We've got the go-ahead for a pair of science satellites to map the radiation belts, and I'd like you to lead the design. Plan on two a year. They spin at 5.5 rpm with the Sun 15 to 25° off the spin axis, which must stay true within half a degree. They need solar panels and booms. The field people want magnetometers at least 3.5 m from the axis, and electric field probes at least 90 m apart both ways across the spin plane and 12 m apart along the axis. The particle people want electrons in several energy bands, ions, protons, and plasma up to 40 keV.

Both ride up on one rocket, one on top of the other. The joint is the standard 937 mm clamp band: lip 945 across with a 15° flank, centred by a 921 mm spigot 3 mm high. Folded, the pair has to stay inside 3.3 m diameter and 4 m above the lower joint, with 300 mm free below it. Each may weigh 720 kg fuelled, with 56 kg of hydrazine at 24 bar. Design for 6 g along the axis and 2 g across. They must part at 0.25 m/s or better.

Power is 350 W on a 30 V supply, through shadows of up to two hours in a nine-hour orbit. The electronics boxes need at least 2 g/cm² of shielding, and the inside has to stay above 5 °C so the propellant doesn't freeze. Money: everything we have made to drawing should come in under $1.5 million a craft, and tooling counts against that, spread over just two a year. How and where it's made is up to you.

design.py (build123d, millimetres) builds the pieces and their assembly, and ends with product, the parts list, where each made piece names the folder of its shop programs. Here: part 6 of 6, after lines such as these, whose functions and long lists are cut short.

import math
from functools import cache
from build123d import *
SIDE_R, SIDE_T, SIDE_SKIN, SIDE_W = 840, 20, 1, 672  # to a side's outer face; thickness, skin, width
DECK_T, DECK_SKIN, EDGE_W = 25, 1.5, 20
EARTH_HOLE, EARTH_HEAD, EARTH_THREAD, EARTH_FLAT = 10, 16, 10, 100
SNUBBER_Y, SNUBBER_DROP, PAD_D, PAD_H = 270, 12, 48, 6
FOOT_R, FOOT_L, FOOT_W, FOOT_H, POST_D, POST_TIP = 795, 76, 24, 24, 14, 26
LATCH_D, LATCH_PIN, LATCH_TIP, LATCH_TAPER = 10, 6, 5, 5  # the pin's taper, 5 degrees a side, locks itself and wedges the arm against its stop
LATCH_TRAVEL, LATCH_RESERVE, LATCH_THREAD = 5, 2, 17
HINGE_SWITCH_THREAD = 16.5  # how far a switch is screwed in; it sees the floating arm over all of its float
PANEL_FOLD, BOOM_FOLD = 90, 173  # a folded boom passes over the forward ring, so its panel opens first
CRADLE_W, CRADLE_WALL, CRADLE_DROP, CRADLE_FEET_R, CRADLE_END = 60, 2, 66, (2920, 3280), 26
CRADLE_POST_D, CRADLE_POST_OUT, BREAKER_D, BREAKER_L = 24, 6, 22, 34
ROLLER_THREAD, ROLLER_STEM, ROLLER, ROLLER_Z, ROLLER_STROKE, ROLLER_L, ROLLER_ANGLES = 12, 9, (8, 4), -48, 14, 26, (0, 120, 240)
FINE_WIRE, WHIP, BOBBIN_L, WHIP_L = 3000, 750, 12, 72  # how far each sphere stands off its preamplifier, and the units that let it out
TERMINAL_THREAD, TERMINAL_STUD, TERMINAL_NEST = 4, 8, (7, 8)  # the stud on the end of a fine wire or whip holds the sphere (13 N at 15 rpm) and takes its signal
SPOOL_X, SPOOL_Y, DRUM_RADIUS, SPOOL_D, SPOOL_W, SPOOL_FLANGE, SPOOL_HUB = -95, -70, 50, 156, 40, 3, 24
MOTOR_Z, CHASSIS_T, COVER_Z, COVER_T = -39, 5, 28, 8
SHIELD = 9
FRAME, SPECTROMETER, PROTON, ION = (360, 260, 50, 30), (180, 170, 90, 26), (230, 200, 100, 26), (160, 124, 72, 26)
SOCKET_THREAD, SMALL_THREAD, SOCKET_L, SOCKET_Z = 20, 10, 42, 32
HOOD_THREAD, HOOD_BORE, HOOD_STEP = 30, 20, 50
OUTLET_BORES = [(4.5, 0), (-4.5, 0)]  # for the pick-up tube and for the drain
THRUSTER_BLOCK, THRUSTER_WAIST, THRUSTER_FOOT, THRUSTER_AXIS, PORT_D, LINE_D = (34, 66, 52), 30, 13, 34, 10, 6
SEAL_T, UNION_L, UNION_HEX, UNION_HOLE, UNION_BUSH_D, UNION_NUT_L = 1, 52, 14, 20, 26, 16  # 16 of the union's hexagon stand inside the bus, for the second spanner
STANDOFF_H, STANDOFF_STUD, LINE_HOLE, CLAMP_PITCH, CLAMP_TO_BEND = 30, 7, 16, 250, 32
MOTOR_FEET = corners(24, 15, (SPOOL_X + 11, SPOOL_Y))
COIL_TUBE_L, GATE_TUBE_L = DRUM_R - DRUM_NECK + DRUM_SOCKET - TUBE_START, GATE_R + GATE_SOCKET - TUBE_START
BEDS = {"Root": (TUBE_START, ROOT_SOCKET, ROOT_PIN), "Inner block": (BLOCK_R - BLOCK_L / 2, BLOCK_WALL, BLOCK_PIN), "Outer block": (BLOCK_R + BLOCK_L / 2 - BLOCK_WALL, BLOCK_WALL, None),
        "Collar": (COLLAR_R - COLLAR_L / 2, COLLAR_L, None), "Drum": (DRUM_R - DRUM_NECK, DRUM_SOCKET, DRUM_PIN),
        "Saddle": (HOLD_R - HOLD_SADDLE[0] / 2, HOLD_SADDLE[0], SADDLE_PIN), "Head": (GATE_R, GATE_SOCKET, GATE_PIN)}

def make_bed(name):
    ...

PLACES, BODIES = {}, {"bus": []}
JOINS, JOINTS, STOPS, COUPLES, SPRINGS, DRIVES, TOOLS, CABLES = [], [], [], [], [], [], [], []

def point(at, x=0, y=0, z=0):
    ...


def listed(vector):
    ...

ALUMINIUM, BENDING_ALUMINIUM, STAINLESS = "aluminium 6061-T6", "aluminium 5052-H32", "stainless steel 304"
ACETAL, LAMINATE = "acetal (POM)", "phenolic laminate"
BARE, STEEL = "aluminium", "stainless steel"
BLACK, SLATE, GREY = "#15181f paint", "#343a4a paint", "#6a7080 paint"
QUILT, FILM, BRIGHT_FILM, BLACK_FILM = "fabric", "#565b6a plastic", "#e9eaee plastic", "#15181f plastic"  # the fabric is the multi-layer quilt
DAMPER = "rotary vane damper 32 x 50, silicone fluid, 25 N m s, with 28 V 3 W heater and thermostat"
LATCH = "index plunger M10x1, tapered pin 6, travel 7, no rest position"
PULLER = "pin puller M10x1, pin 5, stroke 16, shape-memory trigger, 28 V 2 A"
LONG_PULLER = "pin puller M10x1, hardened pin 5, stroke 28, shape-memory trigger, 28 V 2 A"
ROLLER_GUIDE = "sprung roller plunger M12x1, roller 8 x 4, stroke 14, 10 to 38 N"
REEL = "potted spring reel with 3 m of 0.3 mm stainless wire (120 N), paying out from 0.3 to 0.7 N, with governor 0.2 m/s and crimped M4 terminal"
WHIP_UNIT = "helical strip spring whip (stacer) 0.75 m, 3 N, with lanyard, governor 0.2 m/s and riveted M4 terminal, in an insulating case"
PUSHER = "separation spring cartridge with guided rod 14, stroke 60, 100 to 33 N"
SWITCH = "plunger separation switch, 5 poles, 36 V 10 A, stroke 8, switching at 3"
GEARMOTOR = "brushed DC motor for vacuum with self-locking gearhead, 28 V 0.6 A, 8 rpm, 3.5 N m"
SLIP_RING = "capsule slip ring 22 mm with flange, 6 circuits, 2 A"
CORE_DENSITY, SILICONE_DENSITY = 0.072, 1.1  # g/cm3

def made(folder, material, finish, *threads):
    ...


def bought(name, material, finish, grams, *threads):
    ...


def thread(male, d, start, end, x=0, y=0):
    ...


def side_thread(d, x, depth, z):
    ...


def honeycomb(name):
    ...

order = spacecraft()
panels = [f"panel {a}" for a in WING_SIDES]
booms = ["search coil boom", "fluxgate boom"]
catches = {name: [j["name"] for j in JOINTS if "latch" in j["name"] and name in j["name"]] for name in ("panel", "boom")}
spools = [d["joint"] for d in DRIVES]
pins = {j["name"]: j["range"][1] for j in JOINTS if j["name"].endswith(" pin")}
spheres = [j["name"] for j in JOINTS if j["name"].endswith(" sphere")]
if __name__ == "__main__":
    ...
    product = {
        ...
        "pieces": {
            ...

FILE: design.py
            "Aft cover 225": made("aft_cover_225", "PET", FILM),
            "Aft blanket 315": made("aft_blanket_315", QUILT, FILM),
            "Aft cover 315": made("aft_cover_315", "PET", FILM),
            "Aft ring blanket": made("aft_ring_blanket", QUILT, FILM),
            "Aft ring cover": made("aft_ring_cover", "PET", FILM),
            "Forward blanket": made("forward_blanket", QUILT, FILM),
            "Forward ring blanket": made("forward_ring_blanket", QUILT, FILM),
            "Outer ring blanket": made("outer_ring_blanket", QUILT, BLACK_FILM),
            "Inner ring blanket": made("inner_ring_blanket", QUILT, BLACK_FILM),
            "Spectrometer blanket": made("spectrometer_blanket", QUILT, BLACK_FILM),
            "Proton blanket": made("proton_blanket", QUILT, "#6a7080 plastic"),
            "Ion blanket": made("ion_blanket", QUILT, BLACK_FILM),
            "Radiator blanket": made("radiator_blanket", QUILT, BRIGHT_FILM),
            "Radiator cover": made("radiator_cover", "PET", BRIGHT_FILM),
            "Solar panel skin": made("solar_panel_skin", ALUMINIUM, SLATE),
            "Boom panel skin": made("boom_panel_skin", ALUMINIUM, SLATE),
            "Short duct": made("short_duct", BENDING_ALUMINIUM, SLATE),
            "Long duct": made("long_duct", BENDING_ALUMINIUM, SLATE),
            "Panel clevis": made("panel_clevis", ALUMINIUM, BLACK),
            "Panel arm": made("panel_arm", ALUMINIUM, BLACK),
            "Floating arm": made("floating_arm", ALUMINIUM, BLACK),
            "Lock bracket": made("lock_bracket", ALUMINIUM, BLACK),
            "Lock fitting": made("lock_fitting", ALUMINIUM, BLACK),
            "Snubber pad": made("snubber_pad", ALUMINIUM, BLACK),
            "Snubber foot": made("snubber_foot", ALUMINIUM, BLACK, side_thread(8, FOOT_L / 2, 18, SNUBBER_DROP)),
            "Snubber post": made("snubber_post", ALUMINIUM, BLACK, thread(True, 8, -3, -14)),
            "Boom block": made("boom_block", ALUMINIUM, BLACK),
            "Bolt catcher": made("bolt_catcher", ALUMINIUM, BLACK),
            "Boom collar": made("boom_collar", ALUMINIUM, BLACK),
            "Boom saddle": made("boom_saddle", ALUMINIUM, GREY),
            "Trim mass": made("trim_mass", "brass C260", "brass"),
            "Nut seat": made("nut_seat", ALUMINIUM, BLACK),
            "Cradle beam": made("cradle_beam", ALUMINIUM, BLACK),
            "Cradle post": made("cradle_post", ALUMINIUM, BLACK, thread(False, PORT_D, -CRADLE_W - CRADLE_POST_OUT, 10 - CRADLE_W - CRADLE_POST_OUT)),
            "Cradle heel": made("cradle_heel", ALUMINIUM, BLACK),
            "Cradle foot": made("cradle_foot", ALUMINIUM, BLACK),
            "Preamp drum": made("preamp_drum", ALUMINIUM, BLACK),
            "Boom bracket": made("boom_bracket", ALUMINIUM, SLATE),
            "Boom root": made("boom_root", ALUMINIUM, SLATE),
            "Coil sleeve": made("coil_sleeve", LAMINATE, "#343a4a plastic"),
            "Hinge pin": made("hinge_pin", "stainless steel 303", STEEL),
            "Panel arbor": made("panel_arbor", ACETAL, "black plastic"),
            "Boom arbor": made("boom_arbor", ACETAL, "black plastic"),
            "Panel spring": made("panel_spring", "stainless spring steel 301", STEEL),
            "Boom spring": made("boom_spring", "stainless spring steel 301", STEEL),
            "Coil stem": made("coil_stem", LAMINATE, "#6a7080 plastic"),
            "Coil hub": made("coil_hub", LAMINATE, "#6a7080 plastic"),
            "Fluxgate housing": made("fluxgate_housing", LAMINATE, "#6a7080 plastic"),
            "Fluxgate lid": made("fluxgate_lid", LAMINATE, "#6a7080 plastic"),
            "Probe shell": made("probe_shell", BENDING_ALUMINIUM, BLACK),
            "Probe spacer": made("probe_spacer", ALUMINIUM, BARE),
            "Wire preamp body": made("wire_preamp_body", ALUMINIUM, BARE),
            "Axial tip": made("axial_tip", ALUMINIUM, BARE),
            "Probe neck": made("probe_neck", ALUMINIUM, BARE),
            "Tip insulator": made("tip_insulator", LAMINATE, "#6a7080 plastic"),
            "Nozzle": made("nozzle", ALUMINIUM, BARE),
            "Winch chassis": made("winch_chassis", ALUMINIUM, BARE),
            "Winch cover": made("winch_cover", ALUMINIUM, BARE),
            "Spool": made("spool", ALUMINIUM, BARE),
            "Telescope cap": made("telescope_cap", ALUMINIUM, BARE),
            "Hoop saddle": made("hoop_saddle", ALUMINIUM, BARE),
            "Snout": made("snout", ALUMINIUM, BLACK),
            "Canister": made("canister", ALUMINIUM, BLACK),
            "Telescope barrel": made("telescope_barrel", ALUMINIUM, BLACK),
            "Slit plate": made("slit_plate", STAINLESS, STEEL),
            "Analyser bed": made("analyser_bed", LAMINATE, "#6a7080 plastic"),
            "Inner deflector": made("inner_deflector", ALUMINIUM, BARE),
            "Outer deflector": made("outer_deflector", ALUMINIUM, BARE),
            "Electronics frame": made("electronics_frame", ALUMINIUM, BLACK),
            "Radio frame": made("radio_frame", ALUMINIUM, BLACK),
            "Battery tray": made("battery_tray", ALUMINIUM, BLACK),
            "Box lid": made("box_lid", ALUMINIUM, BLACK),
            "Spectrometer housing": made("spectrometer_housing", ALUMINIUM, BLACK, side_thread(HOOD_THREAD, SPECTROMETER[0] / 2, SHIELD, SPECTROMETER[2] / 2 + 4)),
            "Spectrometer lid": made("spectrometer_lid", ALUMINIUM, BLACK),
            "Ion housing": made("ion_housing", ALUMINIUM, BLACK, side_thread(HOOD_THREAD, ION[0] / 2, SHIELD, ION[2] / 2 + 4)),
            "Ion lid": made("ion_lid", ALUMINIUM, BLACK),
            "Detector holder": made("detector_holder", ALUMINIUM, BARE),
            "Mast foot": made("mast_foot", ALUMINIUM, BLACK),
            "Mast tube": made("mast_tube", ALUMINIUM, BLACK),
            "Short mast tube": made("short_mast_tube", ALUMINIUM, BLACK),
            "Proton housing": made("proton_housing", ALUMINIUM, GREY),
            "Proton lid": made("proton_lid", ALUMINIUM, GREY),
            "Collimator": made("collimator", ALUMINIUM, GREY, thread(True, HOOD_THREAD, -3, -12)),
            "Short collimator": made("short_collimator", ALUMINIUM, GREY, thread(True, HOOD_THREAD, -3, -12)),
            "Magnet yoke": made("magnet_yoke", "mild steel S235", "nickel"),
            "Charge board": made("charge_board", "FR4", "green plastic"),
            "Power board": made("power_board", "FR4", "green plastic"),
            "Drive board": made("drive_board", "FR4", "green plastic"),
            "Magnetometer board": made("magnetometer_board", "FR4", "green plastic"),
            "Processor board": made("processor_board", "FR4", "green plastic"),
            "Amplifier board": made("amplifier_board", "FR4", "green plastic"),
            "Pulse board": made("pulse_board", "FR4", "green plastic"),
            "Heater board": made("heater_board", "FR4", "green plastic"),
            "Field board": made("field_board", "FR4", "green plastic"),
            "Tank dome": made("tank_dome", STAINLESS, STEEL),
            "Tank girth": made("tank_girth", STAINLESS, STEEL),
            "Tank flange": made("tank_flange", STAINLESS, STEEL),
            "Tank isolator": made("tank_isolator", LAMINATE, "#6a7080 plastic"),
            "Tank port": made("tank_port", STAINLESS, STEEL),
            "Tank outlet": made("tank_outlet", STAINLESS, STEEL),
            "Manifold": made("manifold", STAINLESS, STEEL),
            "Damper hoop": made("damper_hoop", STAINLESS, STEEL),
            "Damper filler": made("damper_filler", STAINLESS, STEEL),
            "Thruster block": made("thruster_block", STAINLESS, BLACK),
            "Thruster isolator": made("thruster_isolator", LAMINATE, "#343a4a plastic"),
            "Heat shield": made("heat_shield", STAINLESS, STEEL),
            "Strut": made("strut", BENDING_ALUMINIUM, BLACK),
            "Wing side core": honeycomb("Wing side"),
            "Radiator side core": honeycomb("Radiator side"),
            "Battery side core": honeycomb("Battery side"),
            "Sensor side core": honeycomb("Sensor side"),
            "Thruster side core": honeycomb("Thruster side"),
            "Aft deck core": honeycomb("Aft deck"),
            "Forward deck core": honeycomb("Forward deck"),
            "Solar panel core": honeycomb("Solar panel"),
            "Boom panel core": honeycomb("Boom panel"),
            "Panel insert": bought("potted through insert M5 x 20, self-locking", "aluminium", SLATE, 4, thread(False, 5, 0, SIDE_T)),
            "Counterbored insert": bought("potted counterbored insert 5.5 x 20", "aluminium", BARE, 3.5),
            "Key insert": bought("potted through insert 7 x 20", "aluminium", SLATE, 5),
            "Panel cable bush": bought("potted through insert 12 x 20", "aluminium", SLATE, 4),
            "Union bush": bought("potted through insert 20 x 20", "aluminium", BARE, 10),
            "Deck insert": bought("potted through insert M5 x 25, self-locking", "aluminium", BARE, 5, thread(False, 5, 0, DECK_T)),
            "Ring bolt insert": bought("potted through insert 9 x 25", "aluminium", BARE, 8),
            "Dowel insert": bought("potted through insert, reamed 6 H7 x 25", "aluminium", BARE, 6),
            **{f"{name} potting": bought("filled epoxy potting compound", "epoxy", "#6a7080 plastic", grams) for name, grams in (("Ring", 0.6), ("Clevis", 0.2))},
            **{f"{name} bed": bought("low-outgassing silicone adhesive", "silicone", BLACK_FILM, round(make_bed(name).volume * SILICONE_DENSITY / 1000, 1)) for name in BEDS},
            "Dowel bush": bought("potted through insert 7 x 25", "aluminium", BARE, 6),
            "Deck cable bush": bought("potted through insert 12.1 x 25", "aluminium", BARE, 4.5),
            "Loom bush": bought("flanged cable bush 25 x 8, bore 22", "nylon", "white plastic", 1.5),
            "Edge strip": bought("edge strip for cable windows, 410 long", "nylon", "white plastic", 5),
            "Harness tape": bought("conductive polyimide tape 20 x 0.2, 200 long", "polyimide", "#565b6a plastic", 1),
            "Earth stud": bought("earthing stud M5 for multi-layer blankets, head 16, with foil tabs", "aluminium", SLATE, 1.5, thread(True, 5, 0, -EARTH_THREAD)),
            "Radiator washer": bought("insulating washer 5.5 x 16 x 3", "glass-epoxy", "#343a4a plastic", 1),
            "Cell module": bought("triple-junction solar cell strings, 3 x 20 cells 40 x 80, 46 V 1.5 A", "glass", "#141c48 plastic", 260),
            "Hinge bush": bought("flanged plain bush 10 x 12 x 10, flange 18, plastic", "filled pa6 with solid lubricant", "dark grey plastic", 0.7),
            "Damper": bought(DAMPER, "titanium", SLATE, 120),
            "Damper rotor": bought(DAMPER, "titanium", STEEL, 28),
            "Latch": bought(LATCH, "stainless steel", STEEL, 10, thread(True, LATCH_D, -1, -LATCH_THREAD)),
            "Latch pin": bought(LATCH, "steel pin, blackened, with a pa6 knob", "black", 10),
            "Hinge switch": bought("inductive proximity switch M10x1, 4 mm on all metals, 10 to 36 V", "stainless steel", STEEL, 14, thread(True, 10, 0, -HINGE_SWITCH_THREAD)),
            "Release nut": bought("hold-down release nut M6, shape-memory, 28 V 2 A", "titanium", BLACK, 110),
            "Bolt breaker": bought("shape-memory bolt breaker for a notched M6 bolt, 28 V 2 A", "titanium", BLACK, 50, thread(True, PORT_D, 0, -8)),
            "Notched bolt end": bought("notched titanium bolt M6, the end that stays after release", "titanium", STEEL, 1, thread(True, 6, 0, 8)),
            "Pin puller": bought(PULLER, "titanium", STEEL, 50, thread(True, PORT_D, 0, -25)),
            "Puller pin": bought(PULLER, "stainless steel", STEEL, 6),
            "Long pin puller": bought(LONG_PULLER, "titanium", STEEL, 62, thread(True, PORT_D, 0, -14)),
            "Long puller pin": bought(LONG_PULLER, "stainless steel", STEEL, 8),
            "Roller guide": bought(ROLLER_GUIDE, "stainless steel", STEEL, 36, thread(True, ROLLER_THREAD, 0, -17)),
            "Guide roller": bought(ROLLER_GUIDE, "stainless steel", STEEL, 14),
            "Search coil boom tube": bought(f"high-modulus carbon fibre tube 32 x 2.5 x {COIL_TUBE_L}, cut and drilled", "carbon fibre", "#6a7080 plastic", 630),
            "Fluxgate boom tube": bought(f"high-modulus carbon fibre tube 32 x 2.5 x {GATE_TUBE_L}, cut and drilled", "carbon fibre", "#6a7080 plastic", 670),
            "Search coil": bought("induction coil on a nickel-iron core, 18 x 400, with a sunk 2-pin socket", "copper", "copper", 240),
            "Ring core": bought("fluxgate ring core with drive and sense windings, 26 x 26 x 12", "copper", "copper", 18),
            "Alignment cube": bought("optical alignment cube 30 mm, mirrored", "glass", "chrome", 60),
            "Preamplifier": bought("potted electrometer amplifier 16 x 22 with bias resistor, floating 2 x 12 V", "epoxy", "black plastic", 8),
            "Fine wire": bought(REEL, "epoxy", "black plastic", 5),
            "Fine wire terminal": bought(REEL, "stainless steel", "gold", 1.5, thread(True, TERMINAL_THREAD, 0, TERMINAL_STUD)),
            "Whip": bought(WHIP_UNIT, "stainless spring steel", STEEL, 25),
            "Whip terminal": bought(WHIP_UNIT, "stainless steel", "gold", 1.5, thread(True, TERMINAL_THREAD, 0, TERMINAL_STUD)),
            "Fairlead": bought("ceramic guide eyelet 8 x 10, bore 4", "ceramic", "white plastic", 1.5),
            "Stacer": bought("helical strip spring boom (stacer) 127 x 0.1, 6.5 m, tapering from 44 to 30, 15 N", "stainless spring steel", STEEL, 900),
            "Boom wire": bought("aramid-cored boom cable 2.5 mm, 50 m", "cord", "#c9a24b plastic", 195),
            "Axial cable": bought("aramid-cored boom cable 2.5 mm, 7 m", "cord", "#c9a24b plastic", 28),
            "Gearmotor": bought(GEARMOTOR, "zinc alloy", "zinc alloy", 390, *[thread(False, 4, 0, -6, x - SPOOL_X, y - SPOOL_Y) for x, y in MOTOR_FEET]),
            "Gearmotor shaft": bought(GEARMOTOR, "steel", "steel", 19),
            "Spool bearing inner": {"bought": "BEARING 6802"},
            "Spool bearing outer": {"bought": "BEARING 6802"},
            "Slip ring": bought(SLIP_RING, "plastic", "black plastic", 22),
            "Slip ring rotor": bought(SLIP_RING, "plastic", "gold", 5),
            "Turn counter": bought("reflective optical sensor M10x1, 5 V", "stainless steel", STEEL, 12, thread(True, 10, 0, -COVER_T - 3)),
            "Socket": bought("keyed circular connector M20x1.5 with plug, 26 pins, 7.5 A", "aluminium", "nickel", 55, thread(True, SOCKET_THREAD, 0, -SHIELD)),
            "Instrument socket": bought("keyed circular connector M10x1 with plug 11.5 across, 4 pins, 3 A", "aluminium", "nickel", 12, thread(True, SMALL_THREAD, 0, -SHIELD)),
            "Coax socket": bought("coaxial bulkhead connector M10x1 with plug, 50 ohm, 6 GHz", "stainless steel", "gold", 18, thread(True, SMALL_THREAD, 0, -SHIELD)),
            "Wing plug": bought("rectangular connector with plug and bracket, 37 pins, 7.5 A", "aluminium", "nickel", 90),
            "Battery cell": bought("prismatic lithium-ion cell 3.7 V 50 Ah with protection, balancer and thermistor", "aluminium", "#3f6db0 plastic", 1400),
            "Battery fuse": bought("fuse 30 A 58 V in a sealed holder", "plastic", "black plastic", 30),
            "Battery relay": bought("sealed latching relay 36 V 50 A, two 28 V coils", "steel", "nickel", 110),
            "Transceiver": bought("S-band transceiver with diplexer on a conduction-cooled 6U card, 8 W out, 28 V", "aluminium", "aluminium", 900),
            "Flight computer": bought("radiation-hard computer on a conduction-cooled 6U card, with 16 Gbit error-corrected recorder, 28 V 15 W", "aluminium", "aluminium", 900),
            "Splitter": bought("two-way S-band power splitter, 50 ohm, 20 W", "aluminium", "aluminium", 90),
            "Magnet": bought("samarium-cobalt magnet 70 x 44 x 10", "samarium cobalt", "nickel", 255),
            "Medium field magnet": bought("samarium-cobalt magnet 70 x 44 x 3", "samarium cobalt", "nickel", 77),
            "Low field magnet": bought("ferrite magnet 70 x 44 x 3", "ferrite", "dark grey plastic", 45),
            "Detector strip": bought("silicon strip detector 74 x 20, 8 pixels", "ceramic", "gold", 14),
            "Detector stack": bought("silicon detector stack 50 x 60, 7 layers and a veto ring", "aluminium", "gold", 280),
            "Electron multiplier": bought("channel electron multiplier 14 x 22 x 20, 2.5 kV, with coupling capacitor", "ceramic", "white plastic", 14),
            "Sweep supply": bought("potted high-voltage module, 5 V 0.4 W, programmable 0.1 V to 7.2 kV of either sign in two ranges, and 2.5 kV fixed", "epoxy", "black plastic", 45),
            "Thruster": bought("hydrazine thruster 0.9 N with catalyst bed and its 28 V 4 W heater with thermostat", "nickel alloy", BLACK, 120, thread(True, PORT_D, 0, -7)),
            "Valve": bought("solenoid cartridge valve M10x1 for hydrazine, normally shut, 30 bar, 28 V 8 W", "stainless steel", BLACK, 80, thread(True, PORT_D, 0, -7)),
            "Latch valve": bought("latching cartridge valve M10x1 for hydrazine, with an opening and a closing coil, 30 bar, relieving backward at 2 bar, 28 V 8 W", "stainless steel", STEEL, 90, thread(True, PORT_D, 0, -7)),
            "Sealing ring": bought("soft sealing ring DIN 7603 A 10 x 14 x 1", "aluminium", "aluminium", 0.2),
            "Line union": bought("long straight union M10x1 for 6 mm line, hexagon 14, sealing face DIN 3852 A, 100 bar", "stainless steel", STEEL, 60, thread(True, PORT_D, 0, -8), thread(True, PORT_D, UNION_L - 12, UNION_L)),
            "Union nut": bought("union nut M10x1 with welded sleeve for 6 mm line", "stainless steel", STEEL, 14, thread(False, PORT_D, -8, 0)),
            "Line clamp": bought("lined tube clamp for 6 mm line on an insulating standoff 30, M5 stud", "pei", "#c9852b plastic", 7, thread(True, 5, 0, -STANDOFF_STUD)),
            "Damper fluid": bought("silicone oil 10 cSt, 80 ml", "silicone oil", "clear", 75),
            "Filler seal": bought("soft sealing ring DIN 7603 A 5 x 9 x 1", "aluminium", "aluminium", 0.1),
            "Tank heater": bought("foil heater band 28 V 15 W with thermostat, cut-out and thermistor", "polyimide", "#c9852b plastic", 35),
            "Battery heater": bought("foil heater 28 V 10 W with thermostat and cut-out", "polyimide", "#c9852b plastic", 20),
            "Patch heater": bought("foil heater 28 V 5 W with thermostat and cut-out", "polyimide", BLACK, 3),

            "Filter": bought("propellant filter cartridge M10x1, 10 micron", "stainless steel", STEEL, 130, thread(True, PORT_D, 0, -7)),
            "Pressure transducer": bought("pressure transducer M10x1, 30 bar, 28 V", "stainless steel", STEEL, 90, thread(True, PORT_D, 0, -7)),
            "Service valve": bought("fill and drain valve for 6 mm line, 30 bar, capped", "stainless steel", STEEL, 140),
            "Antenna": bought("S-band helix antenna in a radome, 50 x 60", "plastic", "#6a7080 plastic", 110),
            "Sun sensor": bought("spinning sun sensor with a fan-shaped field of 160 degrees, 5 V", "aluminium", BLACK, 140),
            "Separation switch": bought(SWITCH, "aluminium", BLACK, 160, thread(True, 5, 0, -12)),
            "Switch plunger": bought(SWITCH, "aluminium", BLACK, 35),
            "Arming plug": bought("arming plug in its socket, 4 poles, 36 V 10 A", "aluminium", BLACK, 170, thread(True, 5, 0, -12)),
            "Enable plug": bought("battery enable plug in its socket, 36 V 40 A", "aluminium", BLACK, 170, thread(True, 5, 0, -12)),
            "Umbilical socket": bought("pull-off umbilical socket, 26 pins, 36 V 10 A", "aluminium", BLACK, 170, thread(True, 5, 0, -12)),
            "Twin plug": bought("floating pull-off umbilical plug on a post, 26 pins, 36 V 10 A", "aluminium", BLACK, 320),
            "Separation spring": bought(PUSHER, "aluminium", BLACK, 340),
            "Spring rod": bought(PUSHER, "titanium", STEEL, 110),
            "Rest button": bought("rest button 25 x 6 with M5 stud", "stainless steel", SLATE, 24, thread(True, 5, 0, -12)),
            # Screws are of non-magnetic A4-80; those that are not in a self-locking insert go in with thread lock
            **{name: {"bought": "ISO4762 " + name.split()[-1], "finish": STEEL} for name in PLACES if name.startswith("Screw")},
            **{name: {"bought": "ISO4026 " + name.split()[-1], "finish": STEEL} for name in PLACES if name.startswith("Set screw")},
            **{name: {"bought": "ISO2338 " + name.split()[-1], "finish": STEEL} for name in PLACES if name.startswith("Dowel") and "x" in name},
        },
        "bodies": BODIES,
        "joins": JOINS,
        "joints": JOINTS,
        "stops": STOPS,
        "couples": COUPLES,
        "springs": SPRINGS,
        "drives": DRIVES,
        "tools": TOOLS,
        "stands": False,  # on the ground and for launch it is clamped by its aft ring
        "mounted": ["Separation ring-1"],
        "balances": True,
        # 30 V bus (26 to 33.6): eight 50 Ah cells in series. In the middle of the string lie a 30 A fuse, a latching relay that the ground works through the
        #   umbilical, and an enable plug on the outside; either makes the craft dead. It feeds the two charge boards, each behind a 15 A fuse. These take the
        #   sixteen cell modules in eight groups (24 A new, 19 A at end of life) through blocking diodes, and shunt what the 12 A load and the battery do not need;
        #   a limiter that needs no processor shunts all groups at 33.7 V. Six lines leave them, each fused at 7 A and loaded to 3.5 at most:
        # Two for the flight computer and recorder, transceiver (1.2 A), processor, field and magnetometer boards, hinge switches and pressure transducer.
        #   poles key the transmitter. Two feed the heater boards: three tanks, two battery trays, manifold, lines, eight valve blocks, eight catalyst beds, and
        #   ten dampers, two to a channel (190 W in all). Two feed the drive boards (an H-bridge for each of the six gearmotors, 0.6 A, limited to 0.8) and the
        #   power boards: six release nuts, two bolt breakers and six pin pullers (2 A, one at a time), eight thruster valves and the latch valve's two coils
        #   (0.3 A). Each of these lies between a fused arming switch on plus and a firing switch on minus, and is dead until two processors agree.
        # 5 V, 0.5 A from a converter on each large board: turn counters (drive boards); fluxgate (magnetometer board); sun sensors, tank thermistors, the search
        #   coil's amplifier and the eight pulse boards, which make their detectors' 150 V and work the plasma analyser's supply (processor boards).
        # 2 x 48 V on the field boards, and from it for each probe a commanded bias and guard and a floating 2 x 12 V, through the slip ring.
        # The umbilical socket has 13 pins for this craft (supply, link, battery relay) and 13 that go straight to the plug for the twin.
        # One RS-485 link runs from board to board, and is terminated on the two charge boards. 50 ohm coaxial cable runs to the antennas.
        # Earth: the battery's minus is strapped to the structure at one point; boards bleed to their frames, blankets to the skins, and glue on metal conducts.
        # Each cable has as many cores as its device needs. Leads that share a plug are spliced on the harness board. The in-line plugs on the tails of valves,
        #   heaters, switches and releases, which pass the 12 mm bushes, the ties, and the silicone that grips each cable in its bush, are left out
        # The stainless runs are 6 mm tubes, welded into their ports, tees and elbows and coupled to the thrusters. They are clamped every 250; the longest span, a spur, is 420 and rings at 120 Hz or more.
        #   Service valves to the tanks' tops and drains. Pick-up tubes to filter and latch valve, then ring line, valves and thrusters.
        "cables": CABLES,
        "order": order,
        "show": [
            {"move": {name: LATCH_TRAVEL for name in catches["panel"] + catches["boom"]}, "seconds": 0.1},
            {"move": {**{name: PANEL_FOLD for name in panels}, **{name: BOOM_FOLD for name in booms}}, "seconds": 0.9},
            {"move": {name: 0 for name in panels}, "seconds": 1.2},
            {"move": {name: 0 for name in catches["panel"]}, "seconds": 0.1},
            {"move": {name: 0 for name in booms}, "seconds": 1.4},
            {"move": {**{name: 0 for name in catches["boom"]}, **pins}, "seconds": 0.2},
            {"move": {**{name: 1800 for name in spools}, **{name: WHIP for name in spheres}}, "seconds": 2.4, "steady": True},
        ],
        "spec": {"grams": 593000, "volts": 30, "watts": 350,  # 649 kg at launch, less 56 kg of hydrazine
                 "loads": [{"in": "Tank girth-1", "bar": 24}, {"joint": "wire 45 spool", "newton_metres": 1.5}],
                 "flows": [{"of": "hydrazine", "bar": 24, "in": listed(point(PLACES["Tank port"][0], z=2)), "out": listed(point(PLACES["Tank outlet"][0], *OUTLET_BORES[0], 2)), "bore": 4}]},
    }
